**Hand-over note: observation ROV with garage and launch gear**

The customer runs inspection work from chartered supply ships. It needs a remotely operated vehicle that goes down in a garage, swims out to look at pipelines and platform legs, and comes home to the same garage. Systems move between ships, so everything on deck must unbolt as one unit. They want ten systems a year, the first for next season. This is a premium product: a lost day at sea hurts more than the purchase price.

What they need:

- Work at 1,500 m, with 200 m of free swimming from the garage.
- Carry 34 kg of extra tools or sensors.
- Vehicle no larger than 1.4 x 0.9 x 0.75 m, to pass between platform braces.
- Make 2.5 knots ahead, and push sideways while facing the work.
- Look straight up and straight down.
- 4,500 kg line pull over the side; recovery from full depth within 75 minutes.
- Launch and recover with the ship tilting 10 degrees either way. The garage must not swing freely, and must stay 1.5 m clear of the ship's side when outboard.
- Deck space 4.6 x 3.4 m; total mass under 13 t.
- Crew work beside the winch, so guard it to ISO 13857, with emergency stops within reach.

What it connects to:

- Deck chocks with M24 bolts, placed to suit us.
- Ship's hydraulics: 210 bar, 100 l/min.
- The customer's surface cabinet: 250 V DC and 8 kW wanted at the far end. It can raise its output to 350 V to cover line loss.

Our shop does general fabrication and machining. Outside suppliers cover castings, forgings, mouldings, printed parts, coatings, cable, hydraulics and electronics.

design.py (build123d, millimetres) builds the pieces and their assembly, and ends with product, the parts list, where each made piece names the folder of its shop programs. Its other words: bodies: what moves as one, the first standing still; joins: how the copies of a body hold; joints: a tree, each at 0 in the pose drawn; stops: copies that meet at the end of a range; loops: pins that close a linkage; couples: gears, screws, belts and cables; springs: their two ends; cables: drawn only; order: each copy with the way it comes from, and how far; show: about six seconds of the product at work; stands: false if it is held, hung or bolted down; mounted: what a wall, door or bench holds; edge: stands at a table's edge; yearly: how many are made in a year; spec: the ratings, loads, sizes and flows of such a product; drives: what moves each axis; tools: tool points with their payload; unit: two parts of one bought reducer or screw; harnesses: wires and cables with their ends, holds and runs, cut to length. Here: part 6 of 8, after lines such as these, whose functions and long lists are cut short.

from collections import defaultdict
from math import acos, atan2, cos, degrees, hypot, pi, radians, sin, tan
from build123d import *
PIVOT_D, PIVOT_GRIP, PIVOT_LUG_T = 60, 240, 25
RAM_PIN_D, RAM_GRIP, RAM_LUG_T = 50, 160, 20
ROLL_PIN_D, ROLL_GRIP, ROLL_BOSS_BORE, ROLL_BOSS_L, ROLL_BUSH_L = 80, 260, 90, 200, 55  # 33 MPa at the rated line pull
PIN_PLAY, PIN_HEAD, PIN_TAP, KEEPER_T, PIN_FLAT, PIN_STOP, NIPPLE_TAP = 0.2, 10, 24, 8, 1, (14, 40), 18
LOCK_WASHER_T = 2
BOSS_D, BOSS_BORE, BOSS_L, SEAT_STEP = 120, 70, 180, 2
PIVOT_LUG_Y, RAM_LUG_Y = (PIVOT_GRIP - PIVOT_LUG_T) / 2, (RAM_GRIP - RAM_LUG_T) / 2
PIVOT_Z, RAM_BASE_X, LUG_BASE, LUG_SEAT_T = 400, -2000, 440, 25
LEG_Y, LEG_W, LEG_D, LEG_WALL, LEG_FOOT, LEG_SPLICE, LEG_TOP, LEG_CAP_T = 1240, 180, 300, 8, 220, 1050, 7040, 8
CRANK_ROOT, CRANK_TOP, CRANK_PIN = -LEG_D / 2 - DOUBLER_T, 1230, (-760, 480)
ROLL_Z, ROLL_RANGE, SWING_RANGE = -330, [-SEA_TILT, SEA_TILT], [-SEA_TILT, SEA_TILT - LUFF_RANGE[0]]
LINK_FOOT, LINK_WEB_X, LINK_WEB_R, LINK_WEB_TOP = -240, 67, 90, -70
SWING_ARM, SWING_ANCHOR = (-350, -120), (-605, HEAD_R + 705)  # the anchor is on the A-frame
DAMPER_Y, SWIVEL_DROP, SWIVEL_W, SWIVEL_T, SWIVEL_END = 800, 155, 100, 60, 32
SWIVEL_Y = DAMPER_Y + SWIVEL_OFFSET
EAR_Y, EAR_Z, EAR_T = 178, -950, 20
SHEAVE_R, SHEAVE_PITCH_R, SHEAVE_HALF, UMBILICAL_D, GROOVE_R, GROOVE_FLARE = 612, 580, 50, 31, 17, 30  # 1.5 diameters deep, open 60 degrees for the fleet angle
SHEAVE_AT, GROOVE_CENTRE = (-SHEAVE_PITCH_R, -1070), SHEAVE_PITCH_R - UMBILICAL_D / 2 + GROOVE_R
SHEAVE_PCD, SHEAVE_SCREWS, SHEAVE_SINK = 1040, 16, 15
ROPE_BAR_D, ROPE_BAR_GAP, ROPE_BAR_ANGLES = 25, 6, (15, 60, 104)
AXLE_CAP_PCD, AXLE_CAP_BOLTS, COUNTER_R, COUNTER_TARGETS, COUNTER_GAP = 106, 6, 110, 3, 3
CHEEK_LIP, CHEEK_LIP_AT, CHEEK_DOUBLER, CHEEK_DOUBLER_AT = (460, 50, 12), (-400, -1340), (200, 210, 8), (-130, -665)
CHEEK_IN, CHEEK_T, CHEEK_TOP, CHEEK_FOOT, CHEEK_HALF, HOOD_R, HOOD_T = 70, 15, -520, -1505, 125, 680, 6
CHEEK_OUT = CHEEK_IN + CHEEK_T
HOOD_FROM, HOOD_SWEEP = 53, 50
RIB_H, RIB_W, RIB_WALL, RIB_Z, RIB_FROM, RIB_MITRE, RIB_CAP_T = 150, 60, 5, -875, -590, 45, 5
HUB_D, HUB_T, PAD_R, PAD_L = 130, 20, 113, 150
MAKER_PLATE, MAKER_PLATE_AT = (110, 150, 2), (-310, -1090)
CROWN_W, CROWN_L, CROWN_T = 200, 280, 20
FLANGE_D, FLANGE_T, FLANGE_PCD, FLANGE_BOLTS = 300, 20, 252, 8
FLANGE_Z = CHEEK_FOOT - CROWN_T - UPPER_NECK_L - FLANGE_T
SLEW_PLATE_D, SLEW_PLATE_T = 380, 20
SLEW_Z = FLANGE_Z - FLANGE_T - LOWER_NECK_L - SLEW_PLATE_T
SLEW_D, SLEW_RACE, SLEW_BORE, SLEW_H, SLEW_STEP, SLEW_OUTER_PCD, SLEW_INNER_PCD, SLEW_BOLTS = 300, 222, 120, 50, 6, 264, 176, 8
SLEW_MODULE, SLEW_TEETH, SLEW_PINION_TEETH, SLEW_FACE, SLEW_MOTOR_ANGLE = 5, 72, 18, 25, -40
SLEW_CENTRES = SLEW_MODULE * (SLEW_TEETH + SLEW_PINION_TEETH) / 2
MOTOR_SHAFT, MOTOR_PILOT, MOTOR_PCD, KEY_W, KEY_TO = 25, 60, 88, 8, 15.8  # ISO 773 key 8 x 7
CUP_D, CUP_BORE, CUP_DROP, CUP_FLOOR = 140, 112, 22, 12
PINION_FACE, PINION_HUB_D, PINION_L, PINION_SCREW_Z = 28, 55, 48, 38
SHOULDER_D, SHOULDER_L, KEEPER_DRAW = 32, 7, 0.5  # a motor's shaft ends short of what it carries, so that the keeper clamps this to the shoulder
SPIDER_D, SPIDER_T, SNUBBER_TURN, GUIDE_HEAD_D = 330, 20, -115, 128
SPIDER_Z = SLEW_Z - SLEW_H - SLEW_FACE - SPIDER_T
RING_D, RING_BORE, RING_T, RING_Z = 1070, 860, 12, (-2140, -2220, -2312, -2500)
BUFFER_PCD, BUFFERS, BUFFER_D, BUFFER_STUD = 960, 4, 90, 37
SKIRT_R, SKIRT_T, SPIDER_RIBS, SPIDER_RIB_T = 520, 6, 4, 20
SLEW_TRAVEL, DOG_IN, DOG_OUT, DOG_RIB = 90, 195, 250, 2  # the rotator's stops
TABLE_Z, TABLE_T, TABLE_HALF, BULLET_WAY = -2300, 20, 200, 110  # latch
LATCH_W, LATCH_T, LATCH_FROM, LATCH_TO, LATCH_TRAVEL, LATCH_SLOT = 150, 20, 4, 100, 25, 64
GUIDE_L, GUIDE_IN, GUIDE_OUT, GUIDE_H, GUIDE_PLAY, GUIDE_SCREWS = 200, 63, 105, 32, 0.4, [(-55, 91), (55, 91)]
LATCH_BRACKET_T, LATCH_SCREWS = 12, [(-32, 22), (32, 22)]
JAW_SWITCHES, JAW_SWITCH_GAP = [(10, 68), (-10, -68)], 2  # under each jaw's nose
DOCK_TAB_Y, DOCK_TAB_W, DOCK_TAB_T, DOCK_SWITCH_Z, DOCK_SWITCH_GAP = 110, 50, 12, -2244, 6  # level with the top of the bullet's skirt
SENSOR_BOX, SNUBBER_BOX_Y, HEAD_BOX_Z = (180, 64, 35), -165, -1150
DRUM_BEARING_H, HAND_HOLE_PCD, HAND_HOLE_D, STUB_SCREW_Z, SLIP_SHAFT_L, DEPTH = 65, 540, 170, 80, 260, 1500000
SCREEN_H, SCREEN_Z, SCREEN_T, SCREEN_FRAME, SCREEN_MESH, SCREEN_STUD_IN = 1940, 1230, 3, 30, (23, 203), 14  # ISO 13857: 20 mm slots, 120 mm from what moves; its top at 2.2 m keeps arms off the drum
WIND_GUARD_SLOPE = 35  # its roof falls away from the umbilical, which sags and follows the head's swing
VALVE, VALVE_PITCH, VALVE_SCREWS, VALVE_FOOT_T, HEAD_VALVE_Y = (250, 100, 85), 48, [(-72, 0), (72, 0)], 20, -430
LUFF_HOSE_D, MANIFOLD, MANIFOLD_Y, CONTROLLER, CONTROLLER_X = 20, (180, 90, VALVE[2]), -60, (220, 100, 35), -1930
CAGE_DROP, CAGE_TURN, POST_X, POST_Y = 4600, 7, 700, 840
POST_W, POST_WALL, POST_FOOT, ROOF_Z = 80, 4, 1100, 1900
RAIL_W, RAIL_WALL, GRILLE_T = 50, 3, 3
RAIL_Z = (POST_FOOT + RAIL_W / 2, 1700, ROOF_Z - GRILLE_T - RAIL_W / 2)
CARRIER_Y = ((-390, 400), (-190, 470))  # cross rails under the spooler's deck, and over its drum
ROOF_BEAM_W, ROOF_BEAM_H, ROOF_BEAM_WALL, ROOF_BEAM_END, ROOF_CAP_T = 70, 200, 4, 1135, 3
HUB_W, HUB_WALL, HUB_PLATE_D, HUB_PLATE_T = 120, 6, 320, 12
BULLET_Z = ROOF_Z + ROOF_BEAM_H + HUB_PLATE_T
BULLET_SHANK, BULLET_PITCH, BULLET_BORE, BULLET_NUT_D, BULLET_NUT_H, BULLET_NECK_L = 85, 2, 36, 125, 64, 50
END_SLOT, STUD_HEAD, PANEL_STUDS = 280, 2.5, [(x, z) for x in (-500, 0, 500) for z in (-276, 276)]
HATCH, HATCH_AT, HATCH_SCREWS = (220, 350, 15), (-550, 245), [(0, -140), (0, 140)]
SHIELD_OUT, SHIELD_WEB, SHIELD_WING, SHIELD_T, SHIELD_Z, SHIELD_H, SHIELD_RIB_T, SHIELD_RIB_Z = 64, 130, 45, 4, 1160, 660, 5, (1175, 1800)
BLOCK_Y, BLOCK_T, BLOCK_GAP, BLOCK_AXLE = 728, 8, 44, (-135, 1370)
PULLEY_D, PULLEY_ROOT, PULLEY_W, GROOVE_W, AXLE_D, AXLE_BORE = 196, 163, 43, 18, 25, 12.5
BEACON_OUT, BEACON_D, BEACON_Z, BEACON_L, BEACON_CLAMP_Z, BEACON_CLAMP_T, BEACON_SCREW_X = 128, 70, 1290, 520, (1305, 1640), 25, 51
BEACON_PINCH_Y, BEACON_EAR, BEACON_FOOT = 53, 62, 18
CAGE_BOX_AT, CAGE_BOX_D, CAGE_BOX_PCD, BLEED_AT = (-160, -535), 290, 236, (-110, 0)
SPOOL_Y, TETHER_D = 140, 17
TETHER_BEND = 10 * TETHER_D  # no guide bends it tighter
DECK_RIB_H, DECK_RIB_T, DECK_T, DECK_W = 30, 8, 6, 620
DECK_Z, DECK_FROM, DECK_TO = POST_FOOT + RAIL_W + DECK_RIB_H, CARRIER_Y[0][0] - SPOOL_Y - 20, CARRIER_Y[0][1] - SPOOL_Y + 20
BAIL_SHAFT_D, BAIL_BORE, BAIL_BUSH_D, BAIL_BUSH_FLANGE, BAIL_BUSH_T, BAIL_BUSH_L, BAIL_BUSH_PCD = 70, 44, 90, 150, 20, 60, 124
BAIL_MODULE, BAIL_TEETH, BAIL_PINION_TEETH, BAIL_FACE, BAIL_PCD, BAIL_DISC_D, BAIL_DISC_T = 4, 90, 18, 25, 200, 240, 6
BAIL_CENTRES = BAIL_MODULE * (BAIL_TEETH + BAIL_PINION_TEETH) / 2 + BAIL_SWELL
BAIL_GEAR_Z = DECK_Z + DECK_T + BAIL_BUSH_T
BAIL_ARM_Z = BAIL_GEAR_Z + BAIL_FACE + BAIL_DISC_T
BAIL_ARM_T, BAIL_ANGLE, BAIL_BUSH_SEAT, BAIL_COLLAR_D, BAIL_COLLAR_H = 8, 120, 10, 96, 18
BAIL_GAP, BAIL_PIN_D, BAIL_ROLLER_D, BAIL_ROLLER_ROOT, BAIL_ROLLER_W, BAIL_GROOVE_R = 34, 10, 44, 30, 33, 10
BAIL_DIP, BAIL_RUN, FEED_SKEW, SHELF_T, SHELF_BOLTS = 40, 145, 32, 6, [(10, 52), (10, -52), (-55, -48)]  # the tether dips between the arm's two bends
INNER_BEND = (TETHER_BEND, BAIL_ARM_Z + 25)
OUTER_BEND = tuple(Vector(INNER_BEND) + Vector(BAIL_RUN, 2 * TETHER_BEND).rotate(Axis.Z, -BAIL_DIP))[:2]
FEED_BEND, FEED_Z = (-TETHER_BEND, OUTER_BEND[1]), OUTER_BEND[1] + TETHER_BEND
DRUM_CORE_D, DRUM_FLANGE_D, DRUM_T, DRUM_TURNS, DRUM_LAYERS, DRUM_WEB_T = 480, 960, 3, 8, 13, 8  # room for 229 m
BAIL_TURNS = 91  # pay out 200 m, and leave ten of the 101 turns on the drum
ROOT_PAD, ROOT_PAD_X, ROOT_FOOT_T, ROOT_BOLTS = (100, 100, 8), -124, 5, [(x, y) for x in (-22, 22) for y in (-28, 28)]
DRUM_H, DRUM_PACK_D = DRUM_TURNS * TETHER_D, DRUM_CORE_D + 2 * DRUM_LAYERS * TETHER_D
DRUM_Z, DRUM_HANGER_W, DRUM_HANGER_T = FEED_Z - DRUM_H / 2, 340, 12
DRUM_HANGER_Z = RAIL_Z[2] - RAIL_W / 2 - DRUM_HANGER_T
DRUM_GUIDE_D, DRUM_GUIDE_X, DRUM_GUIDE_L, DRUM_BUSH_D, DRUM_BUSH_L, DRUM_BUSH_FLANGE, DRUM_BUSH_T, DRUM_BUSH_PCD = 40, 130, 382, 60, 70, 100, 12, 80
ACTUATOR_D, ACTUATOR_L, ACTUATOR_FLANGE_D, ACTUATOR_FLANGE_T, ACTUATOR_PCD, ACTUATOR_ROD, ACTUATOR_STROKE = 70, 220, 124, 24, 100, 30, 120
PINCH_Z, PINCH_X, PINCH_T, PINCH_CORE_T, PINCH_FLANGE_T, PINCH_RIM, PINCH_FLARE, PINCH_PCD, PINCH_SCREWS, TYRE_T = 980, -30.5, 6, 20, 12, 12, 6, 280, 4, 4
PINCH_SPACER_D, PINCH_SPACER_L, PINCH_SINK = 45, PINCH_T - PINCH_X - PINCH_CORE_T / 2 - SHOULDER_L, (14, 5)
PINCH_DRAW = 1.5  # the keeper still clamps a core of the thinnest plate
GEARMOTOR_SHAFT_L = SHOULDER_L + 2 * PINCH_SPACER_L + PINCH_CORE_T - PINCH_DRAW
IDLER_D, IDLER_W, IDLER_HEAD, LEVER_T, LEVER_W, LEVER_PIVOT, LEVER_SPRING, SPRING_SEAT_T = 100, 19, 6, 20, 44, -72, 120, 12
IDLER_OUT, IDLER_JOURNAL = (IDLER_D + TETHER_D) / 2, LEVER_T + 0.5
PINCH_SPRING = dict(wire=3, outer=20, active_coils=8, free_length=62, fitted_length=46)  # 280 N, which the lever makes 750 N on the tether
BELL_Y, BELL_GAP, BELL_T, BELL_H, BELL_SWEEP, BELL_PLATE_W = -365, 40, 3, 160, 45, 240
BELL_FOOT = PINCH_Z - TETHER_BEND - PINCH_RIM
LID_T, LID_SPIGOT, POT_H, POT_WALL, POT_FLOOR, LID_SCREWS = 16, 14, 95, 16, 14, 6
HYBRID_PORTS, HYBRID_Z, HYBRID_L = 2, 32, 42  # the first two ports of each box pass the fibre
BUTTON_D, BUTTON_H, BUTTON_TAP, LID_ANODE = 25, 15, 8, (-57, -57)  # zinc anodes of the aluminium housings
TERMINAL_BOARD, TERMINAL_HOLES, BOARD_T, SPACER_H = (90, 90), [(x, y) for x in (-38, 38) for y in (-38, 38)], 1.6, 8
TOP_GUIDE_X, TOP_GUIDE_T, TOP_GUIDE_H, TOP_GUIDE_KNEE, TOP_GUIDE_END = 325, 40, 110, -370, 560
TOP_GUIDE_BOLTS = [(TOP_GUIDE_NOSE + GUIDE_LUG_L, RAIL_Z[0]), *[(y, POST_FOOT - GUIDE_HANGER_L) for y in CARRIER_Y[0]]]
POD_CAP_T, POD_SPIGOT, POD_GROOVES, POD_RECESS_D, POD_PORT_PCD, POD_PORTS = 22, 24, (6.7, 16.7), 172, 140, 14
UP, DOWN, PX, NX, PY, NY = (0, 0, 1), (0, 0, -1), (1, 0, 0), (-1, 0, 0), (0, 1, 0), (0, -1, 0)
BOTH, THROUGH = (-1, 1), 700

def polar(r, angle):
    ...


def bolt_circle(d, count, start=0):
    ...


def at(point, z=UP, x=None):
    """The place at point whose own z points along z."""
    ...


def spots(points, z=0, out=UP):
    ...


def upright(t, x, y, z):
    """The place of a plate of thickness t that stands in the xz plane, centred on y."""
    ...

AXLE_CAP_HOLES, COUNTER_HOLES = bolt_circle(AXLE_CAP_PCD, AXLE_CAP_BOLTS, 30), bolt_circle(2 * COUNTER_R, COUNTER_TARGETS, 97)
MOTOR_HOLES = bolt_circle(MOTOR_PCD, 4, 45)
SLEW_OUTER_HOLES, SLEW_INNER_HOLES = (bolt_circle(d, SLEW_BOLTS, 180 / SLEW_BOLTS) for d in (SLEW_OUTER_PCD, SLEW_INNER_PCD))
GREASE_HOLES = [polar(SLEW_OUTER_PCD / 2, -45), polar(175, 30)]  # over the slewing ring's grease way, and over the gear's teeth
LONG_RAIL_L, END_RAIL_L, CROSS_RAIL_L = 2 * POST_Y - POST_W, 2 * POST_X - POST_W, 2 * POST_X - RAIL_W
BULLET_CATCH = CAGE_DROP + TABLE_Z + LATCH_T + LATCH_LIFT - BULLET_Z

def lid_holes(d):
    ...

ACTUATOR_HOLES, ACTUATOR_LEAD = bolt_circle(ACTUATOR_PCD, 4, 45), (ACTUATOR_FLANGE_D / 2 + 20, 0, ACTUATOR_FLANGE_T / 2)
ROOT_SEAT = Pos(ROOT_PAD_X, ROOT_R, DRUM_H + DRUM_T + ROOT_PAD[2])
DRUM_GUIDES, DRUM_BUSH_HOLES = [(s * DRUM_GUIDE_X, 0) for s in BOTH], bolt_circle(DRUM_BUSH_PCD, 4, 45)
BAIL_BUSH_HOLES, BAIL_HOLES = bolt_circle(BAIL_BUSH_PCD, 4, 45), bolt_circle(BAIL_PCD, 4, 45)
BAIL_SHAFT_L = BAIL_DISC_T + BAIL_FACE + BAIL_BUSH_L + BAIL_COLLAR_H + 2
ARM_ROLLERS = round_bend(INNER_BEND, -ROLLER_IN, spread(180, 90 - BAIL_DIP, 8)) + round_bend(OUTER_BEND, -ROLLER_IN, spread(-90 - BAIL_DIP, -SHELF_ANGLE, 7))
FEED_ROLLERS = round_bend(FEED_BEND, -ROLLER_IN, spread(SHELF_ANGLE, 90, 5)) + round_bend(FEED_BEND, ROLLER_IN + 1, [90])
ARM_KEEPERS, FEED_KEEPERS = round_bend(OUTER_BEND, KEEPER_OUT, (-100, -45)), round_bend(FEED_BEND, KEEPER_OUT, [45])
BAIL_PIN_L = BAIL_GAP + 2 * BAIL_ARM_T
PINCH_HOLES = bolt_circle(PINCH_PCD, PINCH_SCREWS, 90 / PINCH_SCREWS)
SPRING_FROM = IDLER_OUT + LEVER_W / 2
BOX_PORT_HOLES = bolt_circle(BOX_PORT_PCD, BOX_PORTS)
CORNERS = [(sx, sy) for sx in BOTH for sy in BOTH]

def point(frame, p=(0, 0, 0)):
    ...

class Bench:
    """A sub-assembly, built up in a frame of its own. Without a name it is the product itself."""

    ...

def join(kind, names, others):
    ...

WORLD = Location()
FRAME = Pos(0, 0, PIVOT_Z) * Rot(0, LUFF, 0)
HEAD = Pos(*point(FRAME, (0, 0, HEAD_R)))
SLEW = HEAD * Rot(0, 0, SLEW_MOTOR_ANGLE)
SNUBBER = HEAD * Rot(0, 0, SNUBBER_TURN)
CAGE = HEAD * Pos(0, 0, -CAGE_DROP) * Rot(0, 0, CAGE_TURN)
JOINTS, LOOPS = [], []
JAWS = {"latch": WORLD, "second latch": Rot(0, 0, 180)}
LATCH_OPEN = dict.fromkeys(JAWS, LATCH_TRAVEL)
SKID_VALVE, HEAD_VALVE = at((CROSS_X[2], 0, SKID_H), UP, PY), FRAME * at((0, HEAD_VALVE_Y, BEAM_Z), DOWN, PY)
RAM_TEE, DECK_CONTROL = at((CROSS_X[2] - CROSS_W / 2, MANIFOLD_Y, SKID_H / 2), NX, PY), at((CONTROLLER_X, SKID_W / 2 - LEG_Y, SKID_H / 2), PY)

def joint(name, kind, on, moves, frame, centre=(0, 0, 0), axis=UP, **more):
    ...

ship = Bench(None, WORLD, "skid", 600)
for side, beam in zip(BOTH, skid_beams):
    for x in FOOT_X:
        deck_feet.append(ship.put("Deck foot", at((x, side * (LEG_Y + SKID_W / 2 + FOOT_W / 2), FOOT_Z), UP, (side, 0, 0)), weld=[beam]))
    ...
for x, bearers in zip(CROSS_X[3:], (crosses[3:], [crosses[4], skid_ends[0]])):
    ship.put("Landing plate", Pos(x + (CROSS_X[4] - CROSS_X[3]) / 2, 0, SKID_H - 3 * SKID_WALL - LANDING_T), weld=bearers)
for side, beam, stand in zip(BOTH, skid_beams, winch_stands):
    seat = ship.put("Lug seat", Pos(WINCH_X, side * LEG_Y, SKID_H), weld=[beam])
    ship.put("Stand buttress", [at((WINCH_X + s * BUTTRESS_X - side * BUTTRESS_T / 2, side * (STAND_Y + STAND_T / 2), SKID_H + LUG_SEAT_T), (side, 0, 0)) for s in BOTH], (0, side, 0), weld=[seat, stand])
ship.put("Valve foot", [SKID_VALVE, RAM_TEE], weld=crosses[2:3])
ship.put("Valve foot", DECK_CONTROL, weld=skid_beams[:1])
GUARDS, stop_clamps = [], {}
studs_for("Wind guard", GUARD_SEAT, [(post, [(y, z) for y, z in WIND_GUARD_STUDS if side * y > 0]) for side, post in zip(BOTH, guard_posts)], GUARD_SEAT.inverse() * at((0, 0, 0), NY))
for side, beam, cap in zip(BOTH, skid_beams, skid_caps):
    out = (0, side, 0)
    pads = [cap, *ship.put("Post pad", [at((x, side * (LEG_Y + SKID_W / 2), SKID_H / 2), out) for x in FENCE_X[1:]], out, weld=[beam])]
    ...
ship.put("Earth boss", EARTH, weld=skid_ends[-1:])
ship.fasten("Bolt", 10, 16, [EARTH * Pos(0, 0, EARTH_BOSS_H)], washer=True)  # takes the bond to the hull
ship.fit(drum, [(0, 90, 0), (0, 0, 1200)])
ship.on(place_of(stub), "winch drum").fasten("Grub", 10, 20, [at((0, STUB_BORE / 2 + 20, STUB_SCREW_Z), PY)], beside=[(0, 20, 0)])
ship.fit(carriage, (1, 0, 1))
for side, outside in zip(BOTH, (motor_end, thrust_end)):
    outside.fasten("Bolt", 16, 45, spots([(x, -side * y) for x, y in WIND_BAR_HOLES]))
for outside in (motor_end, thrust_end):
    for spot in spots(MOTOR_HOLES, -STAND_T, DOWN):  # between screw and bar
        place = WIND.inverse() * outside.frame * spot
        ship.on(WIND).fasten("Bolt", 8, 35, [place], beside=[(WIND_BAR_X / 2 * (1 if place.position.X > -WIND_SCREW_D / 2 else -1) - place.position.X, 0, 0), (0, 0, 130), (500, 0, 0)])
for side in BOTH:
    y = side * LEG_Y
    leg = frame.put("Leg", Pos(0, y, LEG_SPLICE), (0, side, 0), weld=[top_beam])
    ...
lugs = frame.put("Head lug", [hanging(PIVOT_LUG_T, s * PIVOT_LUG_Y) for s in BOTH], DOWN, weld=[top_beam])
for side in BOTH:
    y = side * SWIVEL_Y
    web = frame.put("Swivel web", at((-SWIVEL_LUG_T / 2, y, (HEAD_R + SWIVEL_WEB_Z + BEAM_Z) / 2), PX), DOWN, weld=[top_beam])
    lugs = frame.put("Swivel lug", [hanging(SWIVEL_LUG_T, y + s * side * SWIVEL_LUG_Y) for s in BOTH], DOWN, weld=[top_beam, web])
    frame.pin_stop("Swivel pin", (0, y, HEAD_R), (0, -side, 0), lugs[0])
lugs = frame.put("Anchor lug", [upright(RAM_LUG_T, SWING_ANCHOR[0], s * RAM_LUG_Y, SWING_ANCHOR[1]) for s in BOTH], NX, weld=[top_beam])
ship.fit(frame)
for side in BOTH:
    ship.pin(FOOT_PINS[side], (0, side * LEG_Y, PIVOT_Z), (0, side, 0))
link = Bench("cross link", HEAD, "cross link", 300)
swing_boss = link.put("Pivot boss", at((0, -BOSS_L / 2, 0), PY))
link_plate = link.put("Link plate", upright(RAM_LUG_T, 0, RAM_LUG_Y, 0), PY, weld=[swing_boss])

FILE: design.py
link_webs = link.put("Link web", [at((s * LINK_WEB_X - PIVOT_LUG_T / 2, 0, ROLL_Z), PX) for s in BOTH], NY, weld=[link_plate])
roll_boss = link.put("Roll boss", at((-ROLL_BOSS_L / 2, 0, ROLL_Z), PX), PX, weld=link_webs)
link.put("Link plate", upright(RAM_LUG_T, 0, -RAM_LUG_Y, 0), NY, weld=[swing_boss, *link_webs])
link.pin_stop("Ram pin", (SWING_ARM[0], 0, SWING_ARM[1]), PY, link_plate)
link.bushes((0, 0, 0), PY, BOSS_L, [swing_boss] * 2)
link.bushes((0, 0, ROLL_Z), PX, ROLL_BOSS_L, [roll_boss] * 2, "Roll bush")
aloft = ship.on(HEAD, "A-frame")
aloft.fit(link, DOWN)
aloft.pin("Pivot pin", (0, 0, 0), NY)
joint("swing", "hinge", "A-frame", "cross link", HEAD, axis=PY, range=SWING_RANGE)


def sensor_box(bench, place):
    mount, way_out = bench.on(bench.frame * place), [(0, -130, 0), (0, 0, 400)]
    box = mount.put("Sensor box", WORLD, [(0, 0, 10), *way_out])
    mount.fasten("Bolt", 10, 50, spots(VALVE_SCREWS, SENSOR_BOX[2]), beside=way_out)
    return box


# Sheave head
SHEAVE = (SHEAVE_AT[0], 0, SHEAVE_AT[1])
head = Bench("sheave head", HEAD, "head", 400)
spine = head.put("Head spine", at((CHEEK_HALF - CHEEK_T - 10, 0, (CHEEK_TOP + CHEEK_FOOT) / 2), PX))
cheeks = []
for side in BOTH:
    out = (0, side, 0)
    on_axle = lambda y: at((SHEAVE[0], side * y, SHEAVE[2]), out)
    half = Bench(f"cheek {len(cheeks) + 1}", HEAD, "head", 200)
    cheek = half.put("Cheek", upright(CHEEK_T, 0, side * (CHEEK_IN + CHEEK_T / 2), 0))
    half.put("Thrust ring", on_axle(CHEEK_IN - CHEEK_T), (0, -side, 0), weld=[cheek])
    pad = half.put("Cheek pad", on_axle(CHEEK_OUT), out, weld=[cheek])
    axle_hub = half.put("Axle hub", on_axle(CHEEK_OUT + CHEEK_T), out, weld=[pad])
    ear = half.put("Damper ear", at((-side * EAR_T / 2, side * EAR_Y, EAR_Z), (side, 0, 0)), out, weld=[cheek])
    along_rib = at((-EAR_T / 2, side * (CHEEK_OUT + RIB_W / 2), RIB_Z), NX, out)
    rib = half.put("Cheek rib", along_rib, out, weld=[cheek])
    half.put("Rib cap", along_rib * Pos(0, 0, -RIB_FROM - EAR_T / 2) * Rot(0, RIB_MITRE, 0), out, weld=[rib])
    half.put("Cheek lip", at((CHEEK_LIP_AT[0], side * CHEEK_OUT, CHEEK_LIP_AT[1]), UP, (side, 0, 0)), out, weld=[cheek])
    half.put("Cheek doubler", at((CHEEK_DOUBLER_AT[0], side * CHEEK_OUT, CHEEK_DOUBLER_AT[1]), out), out, weld=[cheek])
    head.fit(half, out)
    if side < 0:
        over_rim = [polar(SHEAVE_R + ROPE_BAR_GAP + ROPE_BAR_D / 2, angle) for angle in ROPE_BAR_ANGLES]
        rope_bars = head.put("Rope bar", [upright(2 * CHEEK_IN, SHEAVE[0] + x, 0, SHEAVE[2] + z) for x, z in over_rim], PY)
    join("weld", [cheek], [spine, *rope_bars])
    cheeks.append(cheek)
head.put("Sheave hood", upright(2 * CHEEK_IN, *SHEAVE) * Rot(0, 0, HOOD_FROM), weld=cheeks)
crown = head.put("Crown plate", Pos(0, 0, CHEEK_TOP), weld=cheeks)
lugs = head.put("Roll lug", [at((s * (ROLL_GRIP - PIVOT_LUG_T) / 2 - PIVOT_LUG_T / 2, 0, ROLL_Z), PX) for s in BOTH], weld=[crown])
head.pin_stop("Roll pin", (0, 0, ROLL_Z), PX, lugs[1])
head.pin_stop("Load pin", SHEAVE, PY, axle_hub)
spine_clamps = head.put("Bundle clamp", [at((CHEEK_HALF - 50, -CHEEK_OUT, z), NY, UP) for z in (-750, -1250)], PX, weld=cheeks[:1])
counter_clamp = head.put("Lead clamp", at((-250, -CHEEK_OUT, -1240), NY), NY, weld=cheeks[:1])
pin_clamp, bus_clamp = head.put("Lead clamp", [at((-250, CHEEK_OUT, -1240), PY), at((-60, CHEEK_OUT, -1440), PY, UP)], PY, weld=cheeks[1:])
HEAD_BOX = at((CHEEK_HALF, 0, HEAD_BOX_Z), PX)
head.put("Valve foot", HEAD_BOX, PX, weld=cheeks)
chin = head.put("Crown plate", Pos(0, 0, CHEEK_FOOT - CROWN_T), DOWN, weld=cheeks)
neck = head.put("Upper neck", Pos(0, 0, FLANGE_Z + FLANGE_T), DOWN, weld=[chin])
head.put("Neck flange", Pos(0, 0, FLANGE_Z), DOWN, weld=[neck])
head.put("Maker plate", at((MAKER_PLATE_AT[0], -CHEEK_OUT, MAKER_PLATE_AT[1]), NY), NY, glue=cheeks[:1])
sheave = Bench("sheave", HEAD * Pos(*SHEAVE), "sheave", 100)
halves = [sheave.put("Sheave front", at((0, 0, 0), NY)), sheave.put("Sheave back", at((0, 0, 0), PY), PY)]
sheave.fasten("Screw", 12, 60, [at((0, 0, 0), PY) * spot for spot in spots(bolt_circle(SHEAVE_PCD, SHEAVE_SCREWS), SHEAVE_HALF - SHEAVE_SINK)])
sheave.fasten("Screw", 8, 25, [at((0, 0, 0), NY) * spot for spot in spots(COUNTER_HOLES, SHEAVE_HALF)])
sheave.bushes((0, 0, 0), PY, 2 * SHEAVE_HALF, halves, "Sheave bush")
head.fit(sheave, (-0.8, 0, -0.6), 1400)
load_pin = head.pin("Load pin", SHEAVE, PY)
on_pad = head.on(HEAD * at((SHEAVE[0], -CHEEK_OUT - CHEEK_T, SHEAVE[2]), NY), travel=60)
on_pad.fasten("Bolt", 8, 25, spots(AXLE_CAP_HOLES, HUB_T + KEEPER_T))
sheave_counter = on_pad.put("Sheave counter", Pos(COUNTER_R, 0))
head_box = sensor_box(head, HEAD_BOX * Pos(0, 0, VALVE_FOOT_T))
aloft.fit(head, DOWN)
aloft.pin("Roll pin", (0, 0, ROLL_Z), PX, "head")
joint("roll", "hinge", "cross link", "head", HEAD, (0, 0, ROLL_Z), PX, range=ROLL_RANGE)
joint("sheave", "hinge", "head", "sheave", HEAD, SHEAVE, PY)


def cylinder(name, kind, pin, base_body, base, rod_body, tip, axis, side):
    """A cylinder between two pins, as a hinge, a slide and the pin that closes the loop."""
    along = (Vector(tip) - Vector(base)).normalized()
    across = Vector(axis).cross(along)
    parts = ship.unit([(f"{kind} barrel", at(base, along, across), f"{name} barrel"), (f"{kind} rod", at(tip, -along, across), f"{name} rod")], side, 400)
    ship.pin(pin, base, axis, f"{name} barrel" if pin == "Damper pin" else base_body)
    ship.pin(pin, tip, axis, f"{name} rod" if pin == "Damper pin" else rod_body)
    joint(f"{name} pivot", "hinge", base_body, f"{name} barrel", WORLD, base, axis)
    joint(f"{name} stroke", "slide", f"{name} barrel", f"{name} rod", WORLD, base, along)
    LOOPS.append({"between": [f"{name} rod", rod_body], "at": list(tip), "axis": list(axis)})
    return parts


rams, roll_dampers = [], []
for side, name in zip(BOTH, ("near", "far")):
    rams.append(cylinder(f"{name} ram", "Ram", "Ram pin", "skid", (RAM_BASE_X, side * LEG_Y, PIVOT_Z), "A-frame", point(FRAME, (CRANK_PIN[0], side * LEG_Y, CRANK_PIN[1])), NY, UP))
    swivel = Bench(f"{name} swivel", HEAD * Pos(0, side * SWIVEL_Y, 0) * Rot(0, 0, 90 + 90 * side), f"{name} swivel", 100)
    swivel.bushes((0, 0, 0), PY, SWIVEL_W, [swivel.put("Swivel", WORLD)] * 2, "Swivel bush")
    aloft.fit(swivel, DOWN, 200)
    aloft.pin("Swivel pin", (0, side * SWIVEL_Y, 0), (0, -side, 0))
    joint(f"{name} swivel", "hinge", "A-frame", f"{name} swivel", HEAD, (0, side * SWIVEL_Y, 0), PY)
    roll_dampers.append(cylinder(f"{name} damper", "Roll", "Damper pin", f"{name} swivel", point(HEAD, (0, side * DAMPER_Y, -SWIVEL_DROP)), "head", point(HEAD, (0, side * EAR_Y, EAR_Z)), (side, 0, 0), (0, 0.8 * side, -0.6)))
swing_damper = cylinder("swing damper", "Swing", "Ram pin", "A-frame", point(FRAME, (SWING_ANCHOR[0], 0, SWING_ANCHOR[1])), "cross link", point(HEAD, (SWING_ARM[0], 0, SWING_ARM[1])), PY, NX)

# Snubber: spider, latch and cushioned docking ring
snubber = Bench("snubber", SNUBBER, "snubber", 400)
table = snubber.put("Latch table", Pos(0, 0, TABLE_Z - TABLE_T))
ON_LATCH_BRACKET = at((TABLE_HALF, 0, TABLE_Z + LATCH_T / 2), PX)
for turn in JAWS.values():
    snubber.on(SNUBBER * turn).put("Latch bracket", ON_LATCH_BRACKET, PX, weld=[table])
ribs = snubber.put("Spider rib", [Rot(0, 0, 45 + 360 * k / SPIDER_RIBS) * upright(SPIDER_RIB_T, 0, 0, 0) for k in range(SPIDER_RIBS)], weld=[table])
spider = snubber.put("Spider plate", Pos(0, 0, SPIDER_Z), weld=ribs)
DOCK_TAB = at((0, -DOCK_TAB_Y, DOCK_SWITCH_Z), NY)
snubber.put("Dock tab", DOCK_TAB, NY, weld=[spider])
snubber.put("Docking ring", Pos(0, 0, RING_Z[1]), DOWN, weld=ribs)
top_ring = snubber.put("Docking ring", Pos(0, 0, RING_Z[0]), weld=ribs)
DOG_ANGLE = 45 + 360 * DOG_RIB / SPIDER_RIBS
slew_dog = snubber.put("Slew dog", Rot(0, 0, DOG_ANGLE) * upright(SPIDER_RIB_T, 0, 0, 0), weld=[ribs[DOG_RIB]])
link_clamp = snubber.put("Single clamp", at((0, TABLE_HALF - 40, TABLE_Z - TABLE_T), DOWN), DOWN, weld=[table])
latch_clamp = snubber.put("Single clamp", at((BUFFER_PCD / 2, -60, RING_Z[0] + RING_T), UP, PY), weld=[top_ring])
jaw_clamps = snubber.put("Lead clamp", [at((-s * 125, -140, TABLE_Z - TABLE_T), DOWN, PY) for s in BOTH], DOWN, weld=[table])
rib_clamp = snubber.put("Lead clamp", Rot(0, 0, DOG_ANGLE) * at((360, SPIDER_RIB_T / 2, -2170), PY, UP), weld=[ribs[DOG_RIB]])
snubber.put("Rope guide", Pos(0, 0, SPIDER_Z))
for name, turn in JAWS.items():
    snubber.on(SNUBBER * turn).put("Latch plate", Pos(0, 0, TABLE_Z), PY, 600, name)
for turn, side in ((0, PY), (180, NY)):
    snubber.put("Latch guide", Pos(0, 0, TABLE_Z) * Rot(0, 0, turn), side, 600)
    snubber.fasten("Bolt", 10, 50, [Rot(0, 0, turn) * spot for spot in spots(GUIDE_SCREWS, TABLE_Z + GUIDE_H)], beside=[(0, 200 * side[1], 0), (0, 0, 300)])
behind = ON_LATCH_BRACKET * Pos(0, 0, LATCH_BRACKET_T)
latch_cylinders = {}
for name, turn in JAWS.items():
    jaw = snubber.on(SNUBBER * turn)
    latch_cylinders[name] = jaw.unit([("Latch barrel", behind, "snubber"), ("Latch rod", behind, name)], PX, 600)
    jaw.fasten("Bolt", 10, 30, [ON_LATCH_BRACKET * spot for spot in spots(LATCH_SCREWS, 0, DOWN)], beside=[(0, 0, 70), (150, 0, 0), (0, 0, 400)])
snubber_box = sensor_box(snubber, Pos(0, SNUBBER_BOX_Y, TABLE_Z))
dock_switch = snubber.put("Dock switch", DOCK_TAB * Pos(0, 0, DOCK_TAB_T), NY, 100)
jaw_switches = snubber.put("Jaw switch", [at((x, y, TABLE_Z - TABLE_T), DOWN, (x, 0, 0)) for x, y in JAW_SWITCHES], DOWN, 60)
cushion = Bench("cushion ring", SNUBBER, "snubber", 300)
sole = cushion.put("Docking ring", Pos(0, 0, RING_Z[3]))
skirts = []
for turn in (0, 180):
    skirts.append(cushion.put("Ring skirt", Pos(0, 0, RING_Z[3] + RING_T) * Rot(0, 0, turn), weld=[sole, *skirts]))
cushion.put("Docking ring", Pos(0, 0, RING_Z[2]), weld=skirts)
BUFFER_HOLES = bolt_circle(BUFFER_PCD, BUFFERS)
cushion.put("Buffer", spots(BUFFER_HOLES, RING_Z[2] + RING_T))
cushion.fasten("Nut", 16, 0, spots(BUFFER_HOLES, RING_Z[2], DOWN), beside=[-200])
snubber.fit(cushion, DOWN)
snubber.fasten("Nut", 16, 0, spots(BUFFER_HOLES, RING_Z[1] + RING_T), beside=[200])

# Rotator
rotator = Bench("rotator", SLEW, "head", 300)
slew_plate = rotator.put("Slew plate", Pos(0, 0, SLEW_Z))
neck = rotator.put("Lower neck", Pos(0, 0, SLEW_Z + SLEW_PLATE_T), weld=[slew_plate])
rotator.on(HEAD).put("Neck flange", Pos(0, 0, FLANGE_Z - FLANGE_T), weld=[neck])
SLEW_MOTOR = SLEW * Pos(SLEW_CENTRES, 0, SLEW_Z - CUP_DROP)
rotator.on(SLEW_MOTOR).put("Motor cup", Pos(0, 0, -CUP_FLOOR), DOWN, weld=[slew_plate])
SLEW_RANGE = [s * SLEW_TRAVEL - CAGE_TURN for s in BOTH]
slew_stops = [rotator.on(SNUBBER * Rot(0, 0, DOG_ANGLE + turn + 2 * s * degrees(atan2(SPIDER_RIB_T / 2, DOG_IN)))).put("Slew stop", upright(SPIDER_RIB_T, 0, 0, 0), PX, weld=[slew_plate]) for s, turn in zip(BOTH, SLEW_RANGE)]
rotator.unit([("Slewing outer", Pos(0, 0, SLEW_Z), "head"), ("Slewing inner", Pos(0, 0, SLEW_Z) * Rot(0, 0, SNUBBER_TURN - SLEW_MOTOR_ANGLE), "snubber")], DOWN)
rotator.fasten("Bolt", 16, 45, spots(SLEW_OUTER_HOLES, SLEW_Z + SLEW_PLATE_T), beside=[300])
for x, y in GREASE_HOLES:
    rotator.put("Lubricator", Pos(x, y, SLEW_Z + SLEW_PLATE_T), [(0, 0, 25), (x, y, 0)])
rotator.put("Grease brush", at((*GREASE_HOLES[1], SLEW_Z), DOWN), DOWN, 80)
drive = rotator.on(SLEW_MOTOR)
in_mesh = Rot(0, 0, 180 + 180 / SLEW_PINION_TEETH)
slew_motor = drive.unit([("Slew motor", WORLD, "head"), ("Slew motor shaft", in_mesh, "slew pinion")])
drive.fasten("Bolt", 8, 25, spots(MOTOR_HOLES, -CUP_FLOOR, DOWN))
on_shaft = Pos(0, 0, -SHOULDER_L - PINION_L) * in_mesh
slew_pinion = drive.put("Slew pinion", on_shaft, DOWN, body="slew pinion")
drive.shaft_end(on_shaft * at((0, 0, 0), DOWN), "slew pinion")
turning = rotator.on(SNUBBER, "snubber")
slew_gear = turning.put("Slew gear", Pos(0, 0, SPIDER_Z + SPIDER_T), DOWN)
turning.fit(snubber, DOWN)

turning.fasten("Bolt", 16, 70, spots(SLEW_INNER_HOLES, SPIDER_Z, DOWN), beside=[300, (0, 0, 300)])
aloft.fit(rotator, DOWN)
for x, y in bolt_circle(FLANGE_PCD, FLANGE_BOLTS):
    aloft.fasten("Bolt", 16, 65, [Pos(x, y, FLANGE_Z + FLANGE_T)], "head", [30, (0, -400 if y < -1 else 400, 0)])
aloft.fasten("Nut", 16, 0, spots(bolt_circle(FLANGE_PCD, FLANGE_BOLTS), FLANGE_Z - FLANGE_T, DOWN), "head", [25])
joint("rotator", "hinge", "head", "snubber", HEAD, (0, 0, SLEW_Z - SLEW_H / 2), range=SLEW_RANGE)
joint("slew pinion", "hinge", "head", "slew pinion", SLEW_MOTOR)
for name, turn in JAWS.items():
    joint(name, "slide", "snubber", name, SNUBBER * turn, (0, 0, TABLE_Z + LATCH_T / 2), PX, range=[0, LATCH_TRAVEL])


def valve_block(place, body):
    mount = ship.on(place, body, 100)
    valves = mount.put("Valve block", Pos(0, 0, VALVE_FOOT_T))
    mount.fasten("Screw", 10, 100, spots(VALVE_SCREWS, VALVE_FOOT_T + VALVE[2]))
    return valves


skid_valves, head_valves = valve_block(SKID_VALVE, "skid"), valve_block(HEAD_VALVE, "A-frame")
manifold = ship.put("Ram manifold", RAM_TEE * Pos(0, 0, VALVE_FOOT_T), UP, 250)
ship.on(RAM_TEE).fasten("Screw", 10, 100, spots(VALVE_SCREWS, VALVE_FOOT_T + MANIFOLD[2]))
deck_controller = ship.put("Deck controller", DECK_CONTROL * Pos(0, 0, VALVE_FOOT_T), UP, 250)
ship.on(DECK_CONTROL).fasten("Bolt", 10, 50, spots(VALVE_SCREWS, VALVE_FOOT_T + CONTROLLER[2]))
guards = defaultdict(list)
for piece, place, pose, studs in GUARDS:
    guards[piece].append(ship.on(place).put(piece, pose, [(0, 0, 30), (0, 400 * tan(radians(WIND_GUARD_SLOPE)), 400)]))
    ship.on(place).fasten("Nut", 6, 0, spots(studs, STUD_HEAD + SCREEN_T), washer=True)

# Cage: the welded upper frame
cage = Bench("cage", CAGE, "cage", 400)
posts, long_rails, end_rails = {}, {}, {}
for sx in BOTH:
    wall = Bench(f"cage side {len(long_rails) + 1}", CAGE, "cage", 200)
    posts[sx, -1] = wall.put("Cage post", Pos(sx * POST_X, -POST_Y, POST_FOOT))
    long_rails[sx] = wall.put("Long rail", [at((sx * POST_X, -LONG_RAIL_L / 2, z), PY) for z in RAIL_Z], PY, weld=[posts[sx, -1]])
    posts[sx, 1] = wall.put("Cage post", Pos(sx * POST_X, POST_Y, POST_FOOT), PY, weld=long_rails[sx])
    cage.fit(wall, PX)
    if sx < 0:
        for sy in BOTH:
            end_rails[sy] = cage.put("End rail", [at((-END_RAIL_L / 2, sy * POST_Y, z), PX) for z in RAIL_Z], PX, weld=[posts[sx, sy]])
        carriers = [cage.put("Cross rail", [at((-CROSS_RAIL_L / 2, y, z), PX) for y in ys], PX, weld=[rail]) for ys, z, rail in zip(CARRIER_Y, RAIL_Z[::2], long_rails[sx][::2])]
for sy in BOTH:
    join("weld", end_rails[sy], [posts[1, sy]])
for pair, rail in zip(carriers, long_rails[1][::2]):
    join("weld", pair, [rail])
SPOOL = CAGE * Pos(0, SPOOL_Y, 0)
PINCH, SPRING_PLACE = SPOOL * at((PINCH_X - PINCH_T, 0, PINCH_Z), PX), at((SPRING_FROM, LEVER_SPRING, PINCH_T + IDLER_JOURNAL / 2), PX)
spooler = Bench("spooler deck", SPOOL, "cage", 300)
spooler_deck = spooler.put("Spooler deck", Pos(0, 0, DECK_Z))
deck_ribs = spooler.put("Deck rib", [at((s * (DECK_W / 2 - 24), DECK_FROM, DECK_Z - DECK_RIB_H / 2), PY) for s in BOTH], DOWN, weld=[spooler_deck])
pinch_plate = spooler.on(PINCH).put("Pinch plate", WORLD, NY, weld=[spooler_deck])
spooler.on(PINCH).put("Spring seat", SPRING_PLACE * Pos(0, 0, PINCH_SPRING["fitted_length"]), weld=[pinch_plate])
bell_plate = spooler.put("Bellmouth plate", at((0, BELL_Y, 0), NY), NY, weld=[spooler_deck, pinch_plate])
spooler.put("Bellmouth", [at((s * (BELL_GAP / 2 + TETHER_BEND), BELL_Y - PINCH_T, BELL_FOOT + BELL_H * (s < 0)), (0, 0, s), (-s, 0, 0)) for s in BOTH], NY, weld=[bell_plate])
cage.fit(spooler, [(0, 0, 380), (0, 1400, 0)])
join("weld", deck_ribs, carriers[0])
hanger = Bench("drum hanger", SPOOL * Pos(0, 0, DRUM_HANGER_Z), "cage", 100)
drum_hanger = hanger.put("Drum hanger", WORLD)
hanger.put("Drum guide", spots(DRUM_GUIDES, DRUM_HANGER_T - DRUM_GUIDE_L), DOWN, weld=[drum_hanger])
cage.fit(hanger, [(0, 0, -200), (0, 1400, 0)])
join("weld", [drum_hanger], carriers[1])
cage.put("Roof grille", Pos(0, 0, ROOF_Z - GRILLE_T), weld=[rails[2] for rails in (*long_rails.values(), *end_rails.values())])
roof = Bench("roof cross", CAGE, "cage", 300)
hub = roof.put("Lift hub", Pos(0, 0, ROOF_Z) * Rot(0, 0, 45))
roof_beams = []
for sx, sy in CORNERS:
    out = Vector(sx * POST_X, sy * POST_Y).normalized()
    along = at((0, 0, ROOF_Z + ROOF_BEAM_H / 2), out, Vector(UP).cross(out) * sx * sy)
    roof_beams.append(roof.put("Roof beam", along, weld=[hub, posts[sx, sy]]))
    roof.put("Roof beam cap", along * Pos(0, 0, ROOF_BEAM_END), weld=roof_beams[-1:])
roof.put("Hub plate", Pos(0, 0, ROOF_Z + ROOF_BEAM_H), weld=roof_beams)
roof.put("Hub plate", Pos(0, 0, ROOF_Z - HUB_PLATE_T), DOWN, weld=roof_beams)
cage.fit(roof)
DIAGONAL = {sx: CAGE * Pos(sx * POST_X, -POST_Y, 0) * Rot(0, 0, 180 + 45 * sx) for sx in BOTH}
for sx in BOTH:
    corner = cage.on(DIAGONAL[sx])
    corner.put("Corner shield", Pos(0, 0, SHIELD_Z), PY, weld=corner.put("Shield rib", [Pos(0, 0, z) for z in SHIELD_RIB_Z], PY, weld=[posts[sx, -1]]))
BLOCKS = {sy: CAGE * Pos(-POST_X - RAIL_W / 2, sy * BLOCK_Y, 0) for sy in BOTH}
for sy in BOTH:
    cage.on(BLOCKS[sy]).put("Block cheek", [upright(BLOCK_T, 0, s * (BLOCK_GAP + BLOCK_T) / 2, 0) for s in BOTH], NX, weld=long_rails[-1][:2])
lead_clamps = {}
for sx in BOTH:
    lead_clamps[sx] = [cage.put("Lead clamp", at(p, out, run), out, 60, weld=[tube]) for tube, p, out, run in (
        (carriers[0][0], (sx * 500, CARRIER_Y[0][0], POST_FOOT), DOWN, PX), (long_rails[sx][0], (sx * (POST_X - RAIL_W / 2), -600, RAIL_Z[0]), (-sx, 0, 0), PY),
        (posts[sx, -1], (sx * POST_X, POST_W / 2 - POST_Y, 1400), PY, UP), (end_rails[-1][1], (sx * 500, RAIL_W / 2 - POST_Y, RAIL_Z[1]), PY, PX))]
drum_clamp, *lock_clamps = (cage.put("Lead clamp", at(p, DOWN, run), DOWN, 60, weld=[tube]) for tube, p, run in (
    (carriers[1][0], (300, CARRIER_Y[1][0], RAIL_Z[2] - RAIL_W / 2), PY), (carriers[0][1], (420, CARRIER_Y[0][1], POST_FOOT), PY), (end_rails[1][0], (540, POST_Y, POST_FOOT), PX)))
drum_clamps = [drum_clamp, *cage.put("Lead clamp", [at((95, y, DRUM_HANGER_Z), DOWN, PY) for y in (60, 260)], DOWN, 60, weld=[drum_hanger])]
root_clamp = cage.put("Tether clamp", at((-380, CARRIER_Y[1][0], RAIL_Z[2] - RAIL_W / 2), DOWN, PY), DOWN, 60, weld=carriers[1][:1])
for piece, (y, z), toward, rail in zip(("Guide lug", "Guide hanger", "Guide hanger"), TOP_GUIDE_BOLTS, (NY, UP, UP), (end_rails[-1][0], *carriers[0])):
    cage.put(piece, [at((s * TOP_GUIDE_X, y, z), (-s, 0, 0), toward) for s in BOTH], DOWN, weld=[rail])
PANEL_Z = (RAIL_Z[0] + RAIL_Z[1]) / 2
panels = [("Side grille", at((s * (POST_X + RAIL_W / 2), 0, PANEL_Z), (s, 0, 0)), long_rails[s]) for s in BOTH]
panels += [("End grille", at((0, -s * (POST_Y + RAIL_W / 2), PANEL_Z), (0, -s, 0), (s, 0, 0)), end_rails[-s]) for s in BOTH]
for _, place, rails in panels:
    for k in (0, 1):
        cage.on(CAGE * place).put("Weld stud", spots(PANEL_STUDS[k::2]), weld=[rails[k]])

# Bullet
socket_end = Bench("bullet", CAGE * Pos(0, 0, BULLET_Z), "cage", 150)
bullet = socket_end.put("Bullet", WORLD)
socket_end.put("Bullet skirt", Pos(0, 0, BULLET_CATCH), weld=[bullet])
cage.fit(socket_end)
under_hub = cage.on(CAGE * at((0, 0, ROOF_Z - HUB_PLATE_T), DOWN, PY), travel=80)
under_hub.put("Bullet nut", WORLD, [(0, 0, 78), (-1200, 0, 0)])
under_hub.fasten("Grub", 10, 20, [at((0, BULLET_NUT_D / 2, BULLET_NUT_H / 2), PY)], beside=[(0, 200, 0), (0, 0, 60), (0, 900, 0)])
termination = cage.put("Umbilical termination", Pos(0, 0, BULLET_Z), "poured", glue=[bullet])
joint("lower", "cord", "snubber", "cage", HEAD, (0, 0, SPIDER_Z), DOWN, range=[0, DEPTH], after=LATCH_OPEN)


def pulley(bench, name, x, z, cheek_t, side):
    """A pulley on a sleeve that a bolt clamps between two cheeks."""
    wheel = Bench(name, bench.frame, bench.body, 60)
    wheel.put("Pulley", upright(PULLEY_W, x, 0, z), body=name)
    wheel.put("Pulley axle", upright(BLOCK_GAP, x, 0, z), NY)
    bench.fit(wheel, side, 300)
    bench.fasten("Bolt", 12, 80, [at((x, -BLOCK_GAP / 2 - cheek_t, z), NY)])
    bench.fasten("Nut", 12, 0, [at((x, BLOCK_GAP / 2 + cheek_t, z), PY)])
    joint(name, "hinge", bench.body, name, bench.frame, (x, 0, z), PY)


def rollers(bench, name, places, keepers, cheeks, side):
    """Rollers on pins that are pressed through both cheeks; each comes in from the open side of its bend."""
    for k, (x, z) in enumerate(places, 1):
        bench.put("Bail roller", upright(BAIL_ROLLER_W, x, 0, z), side(x, z), 300, f"{name} {k}")
        bench.put("Bail pin", upright(BAIL_PIN_L, x, 0, z), NY, 60, press=cheeks)
        joint(f"{name} {k}", "hinge", bench.body, f"{name} {k}", bench.frame, (x, 0, z), PY)
    bench.put("Bail pin", [upright(BAIL_PIN_L, x, 0, z) for x, z in keepers], NY, 60, press=cheeks)


def away_from(centre, x, z):
    return tuple(Vector(x - centre[0], 0, z - centre[1]).normalized())


# Tether drum: it doesn't turn, but rises and falls past the bail's mouth
lifter = cage.on(SPOOL * at((0, 0, DRUM_HANGER_Z), DOWN, PY), travel=100)
drum_actuator = lifter.unit([("Drum actuator", WORLD, "cage"), ("Drum actuator rod", WORLD, "tether drum")], [(0, 0, 200), (1200, 0, 0)])
for s in BOTH:
    lifter.fasten("Bolt", 8, 35, spots([(x, y) for x, y in ACTUATOR_HOLES if s * x > 0], ACTUATOR_FLANGE_T), beside=[(0, 0, 200), (s * 1200, 0, 0)])
reel = Bench("tether drum", SPOOL * Pos(0, 0, DRUM_Z), "tether drum", 300)
drum_floor = reel.put("Drum flange", Pos(0, 0, -DRUM_T))
reel.put("Drum web", WORLD, weld=[drum_floor])
drum_core = reel.put("Drum core", WORLD, weld=[drum_floor])
drum_top = reel.put("Drum flange", Pos(0, 0, DRUM_H), weld=[drum_core])
reel.put("Anchor pad", ROOT_SEAT * Pos(0, 0, -ROOT_PAD[2]), weld=[drum_top])
tether_anchor = reel.put("Tether anchor", ROOT_SEAT)
reel.fasten("Bolt", 8, 12, [ROOT_SEAT * spot for spot in spots(ROOT_BOLTS, ROOT_FOOT_T)])
reel.put("Drum bush", spots(DRUM_GUIDES, DRUM_WEB_T))
reel.fasten("Screw", 8, 25, [guide * spot for guide in spots(DRUM_GUIDES, DRUM_WEB_T) for spot in spots(DRUM_BUSH_HOLES, DRUM_BUSH_T)], washer=True)
cage.fit(reel, [(0, 0, -215), (0, 1400, 0)])
under_web = cage.on(reel.frame * at((0, 0, 0), DOWN), "tether drum", 30)
under_web.put("Lock washer", WORLD)
under_web.fasten("Bolt", 12, 25, [Pos(0, 0, LOCK_WASHER_T)])
joint("drum traverse", "slide", "cage", "tether drum", reel.frame, range=[-ACTUATOR_STROKE / 2, ACTUATOR_STROKE / 2])

# Bail arm
BAIL = SPOOL * Rot(0, 0, BAIL_ANGLE)
joint("bail", "hinge", "cage", "bail arm", BAIL, (0, 0, DECK_Z), range=[0, 360 * BAIL_TURNS])  # its motor's turn counter stops it at both ends; each turn lays 2.2 m of tether, with one twist
SHELF = BAIL * Pos(OUTER_BEND[0] + TETHER_BEND, 0, OUTER_BEND[1])
FEED = SHELF * Pos(0, 0, -OUTER_BEND[1]) * Rot(0, 0, -FEED_SKEW)
BAIL_MOTOR = SPOOL * at((BAIL_CENTRES, 0, DECK_Z), DOWN)
drive = cage.on(BAIL_MOTOR, travel=100)
in_mesh = Rot(0, 0, 180 / BAIL_PINION_TEETH)
bail_motor = drive.unit([("Gearmotor", WORLD, "cage"), ("Gearmotor shaft", in_mesh, "bail pinion")])
drive.fasten("Bolt", 8, 20, spots(MOTOR_HOLES, -DECK_T, DOWN))
bail = Bench("bail arm", BAIL, "bail arm", 200)
bail_shaft = bail.put("Bail shaft", Pos(0, 0, BAIL_ARM_Z - BAIL_SHAFT_L))
disc = bail.put("Bail disc", Pos(0, 0, BAIL_ARM_Z - BAIL_DISC_T), weld=[bail_shaft])
cheek_places = [upright(BAIL_ARM_T, 0, s * (BAIL_GAP + BAIL_ARM_T) / 2, 0) for s in BOTH]
arms = bail.put("Bail arm", cheek_places, weld=[disc])
bail.on(SHELF).put("Bail shelf", Pos(0, 0, -SHELF_T), weld=arms)
rollers(bail, "arm roller", ARM_ROLLERS, ARM_KEEPERS, arms, lambda x, z: away_from(INNER_BEND if x < 2 * TETHER_BEND else OUTER_BEND, x, z))
bail_gear = bail.put("Bail gear", Pos(0, 0, BAIL_GEAR_Z), DOWN)
bail.fasten("Bolt", 10, 30, spots(BAIL_HOLES, BAIL_ARM_Z))
bail.on(SPOOL, "cage").put("Bail bush", Pos(0, 0, DECK_Z + DECK_T), DOWN)
cage.fit(bail, [(0, 0, 65), (0, 1300, 0)])
cage.on(SPOOL).fasten("Bolt", 8, 16, spots(BAIL_BUSH_HOLES, DECK_Z, DOWN), beside=[100, (0, 0, -400)])
feed = Bench("feed head", FEED, "bail arm", 100)
shelf = feed.on(SHELF).put("Bail shelf", WORLD)
rollers(feed, "feed roller", FEED_ROLLERS, FEED_KEEPERS, feed.put("Feed cheek", cheek_places, weld=[shelf]), lambda x, z: away_from(FEED_BEND, x, z))
on_shelf = cage.on(SHELF, "bail arm")
on_shelf.fit(feed, PX)
on_shelf.fasten("Bolt", 8, 25, spots(SHELF_BOLTS, SHELF_T))
on_shelf.fasten("Nut", 8, 0, spots(SHELF_BOLTS, -SHELF_T, DOWN))

# Drives of the spooler
on_shaft = Pos(0, 0, -SHOULDER_L - PINION_L) * in_mesh
bail_pinion = drive.put("Bail pinion", on_shaft, DOWN, body="bail pinion")
drive.fasten("Grub", 8, 16, [on_shaft * at((-MOTOR_SHAFT / 2 - 16, 0, PINION_SCREW_Z), NX)], "bail pinion")
joint("bail pinion", "hinge", "cage", "bail pinion", BAIL_MOTOR, axis=DOWN)
fitted = cage.on(SPOOL, "bail arm")
on_shaft = Pos(0, 0, BAIL_GEAR_Z - BAIL_BUSH_L - 0.3 - BAIL_COLLAR_H) * Rot(0, 0, 45)
fitted.put("Bail collar", on_shaft, [(0, 0, -25), (80, 0, 0), (0, 0, -400)])
fitted.fasten("Grub", 8, 12, [on_shaft * at(((BAIL_SHAFT_D - 0.1) / 2 + 12, 0, BAIL_COLLAR_H / 2), PX)], beside=[60, (0, 0, -300)])
PINCH_MOTOR = PINCH * at((-TETHER_BEND, 0, 0), DOWN)
drive = cage.on(PINCH_MOTOR, travel=70)
pinch_motor = drive.unit([("Gearmotor", WORLD, "cage"), ("Gearmotor shaft", WORLD, "pinch wheel")])
drive.fasten("Bolt", 8, 20, spots(MOTOR_HOLES, -PINCH_T, DOWN))
wheel = Bench("pinch wheel", PINCH_MOTOR * Pos(0, 0, PINCH_X - PINCH_T), "pinch wheel", 60)
wheel_core = wheel.put("Pinch wheel", Pos(0, 0, -PINCH_CORE_T / 2))
wheel.put("Pinch tyre", Pos(0, 0, -PINCH_CORE_T / 2), "wound", glue=[wheel_core])
for out in (UP, DOWN):
    side = wheel.on(wheel.frame * at((0, 0, 0), out) * Pos(0, 0, PINCH_CORE_T / 2))
    side.put("Pinch flange", WORLD)
    side.fasten("Screw", 6, 25, spots(PINCH_HOLES, PINCH_FLANGE_T - PINCH_SINK[1]), washer=True)
drive.put("Pinch spacer", Pos(0, 0, -SHOULDER_L - PINCH_SPACER_L), DOWN, body="pinch wheel")
drive.fit(wheel, [(0, 0, -85), (0, 500, 0)])
drive.put("Pinch spacer", Pos(0, 0, -GEARMOTOR_SHAFT_L - PINCH_DRAW), DOWN, body="pinch wheel")
drive.shaft_end(at((0, 0, -GEARMOTOR_SHAFT_L - PINCH_DRAW), DOWN), "pinch wheel")
joint("pinch", "hinge", "cage", "pinch wheel", PINCH_MOTOR)
lever = Bench("pinch lever", PINCH * Pos(IDLER_OUT, 0, PINCH_T + (IDLER_JOURNAL - LEVER_T) / 2), "pinch lever", 60)
lever.put("Pinch lever", WORLD)
lever.put("Pinch idler", Pos(0, 0, LEVER_T + (IDLER_JOURNAL - IDLER_W) / 2), body="pinch idler")
lever.put("Idler axle", at((0, 0, LEVER_T + IDLER_JOURNAL + IDLER_HEAD), DOWN))
lever.fasten("Bolt", 12, 45, [Pos(0, 0, LEVER_T + IDLER_JOURNAL + IDLER_HEAD)])
pivot = cage.on(PINCH * Pos(IDLER_OUT, LEVER_PIVOT, 0), travel=70)
pivot.fit(lever, [(30, 0, 0), (0, -400, 0)])
pivot.put("Idler axle", at((0, 0, PINCH_T + IDLER_JOURNAL + IDLER_HEAD), DOWN))
pivot.fasten("Bolt", 12, 50, [Pos(0, 0, PINCH_T + IDLER_JOURNAL + IDLER_HEAD)])
pivot.fasten("Nut", 12, 0, [at((0, 0, 0), DOWN)])
pinch_spring = cage.on(PINCH).put("Pinch spring", SPRING_PLACE, UP, 60)
cage.on(PINCH * SPRING_PLACE).fasten("Bolt", 12, 45, [Pos(0, 0, PINCH_SPRING["fitted_length"] + SPRING_SEAT_T)])
joint("pinch lever", "hinge", "cage", "pinch lever", pivot.frame, range=[-2, 2], holds_by="load")  # it rides on the tether
joint("pinch idler", "hinge", "pinch lever", "pinch idler", lever.frame, (0, 0, LEVER_T + IDLER_JOURNAL / 2))
tether_store = cage.on(reel.frame, "tether drum").put("Tether store", WORLD, "wound", linked=[drum_core], glue=[tether_anchor])
hatch = cage.on(CAGE * Pos(*HATCH_AT, ROOF_Z), travel=100)
hatch.put("Roof hatch", WORLD)
hatch.fasten("Bolt", 8, 30, spots(HATCH_SCREWS, HATCH[2]), washer=True)
hatch.fasten("Nut", 8, 0, spots(HATCH_SCREWS, -GRILLE_T, DOWN), beside=[(0, 0, -100), (-400, 0, 0)])
corner = cage.on(DIAGONAL[1])
clamps = corner.put("Beacon clamp", [Pos(0, BEACON_OUT, z) for z in BEACON_CLAMP_Z], PY)
behind_shield = [at((s * BEACON_SCREW_X, SHIELD_OUT, z + BEACON_CLAMP_T / 2), NY) for z in BEACON_CLAMP_Z for s in BOTH]
corner.fasten("Screw", 6, 30, [place * at((0, 0, -SHIELD_T - BEACON_FOOT), DOWN) for place in behind_shield])
for k, s in enumerate(BOTH):
    corner.fasten("Nut", 6, 0, behind_shield[k::2], beside=[(s * 60, -60, 0), (s * 200, 200, 0)])
beacon = corner.unit([("Beacon", Pos(0, BEACON_OUT, BEACON_Z)), ("Beacon head", Pos(0, BEACON_OUT, BEACON_Z + BEACON_L))], UP, 900)
join("clamp", clamps, beacon[:1])
join("glue", beacon[:1], beacon[1:])  # one unit, whose transducer is potted on
corner.fasten("Screw", 6, 30, [at((16, BEACON_OUT + BEACON_PINCH_Y, z + BEACON_CLAMP_T / 2), PX) for z in BEACON_CLAMP_Z])


def junction_box(name, frame, body, kind, d):
    """Lid, connectors, terminal board and pot, closed and filled on the bench; gives the bench, the board and the bulkheads."""
    box = Bench(name, frame, body, 120)
    box.oring(d - 2 * POT_WALL - 8, 4, POD_GROOVES[0], box.put(f"{kind} lid", WORLD))
    seats = spots(BOX_PORT_HOLES, -LID_T, DOWN)
    sockets = box.put("Hybrid bulkhead", seats[:HYBRID_PORTS], DOWN) + box.put("Bulkhead", seats[HYBRID_PORTS:], DOWN)
    box.put("Compensator", at((0, 0, -LID_T), DOWN), DOWN)
    box.put("Spacer", spots(TERMINAL_HOLES, LID_SPIGOT))
    board = box.put("Terminal board", Pos(0, 0, LID_SPIGOT + SPACER_H))
    box.fasten("Screw", 3, 6, spots(TERMINAL_HOLES, LID_SPIGOT + SPACER_H + BOARD_T))
    box.put(f"{kind} pot", WORLD)
    box.fasten("Screw", 6, 30, spots(lid_holes(d), -LID_T, DOWN))
    box.put("Button anode", at((*LID_ANODE, -LID_T), DOWN), DOWN)
    return box, board, sockets


CAGE_BOX = CAGE * Pos(*CAGE_BOX_AT, ROOF_Z + LID_T)
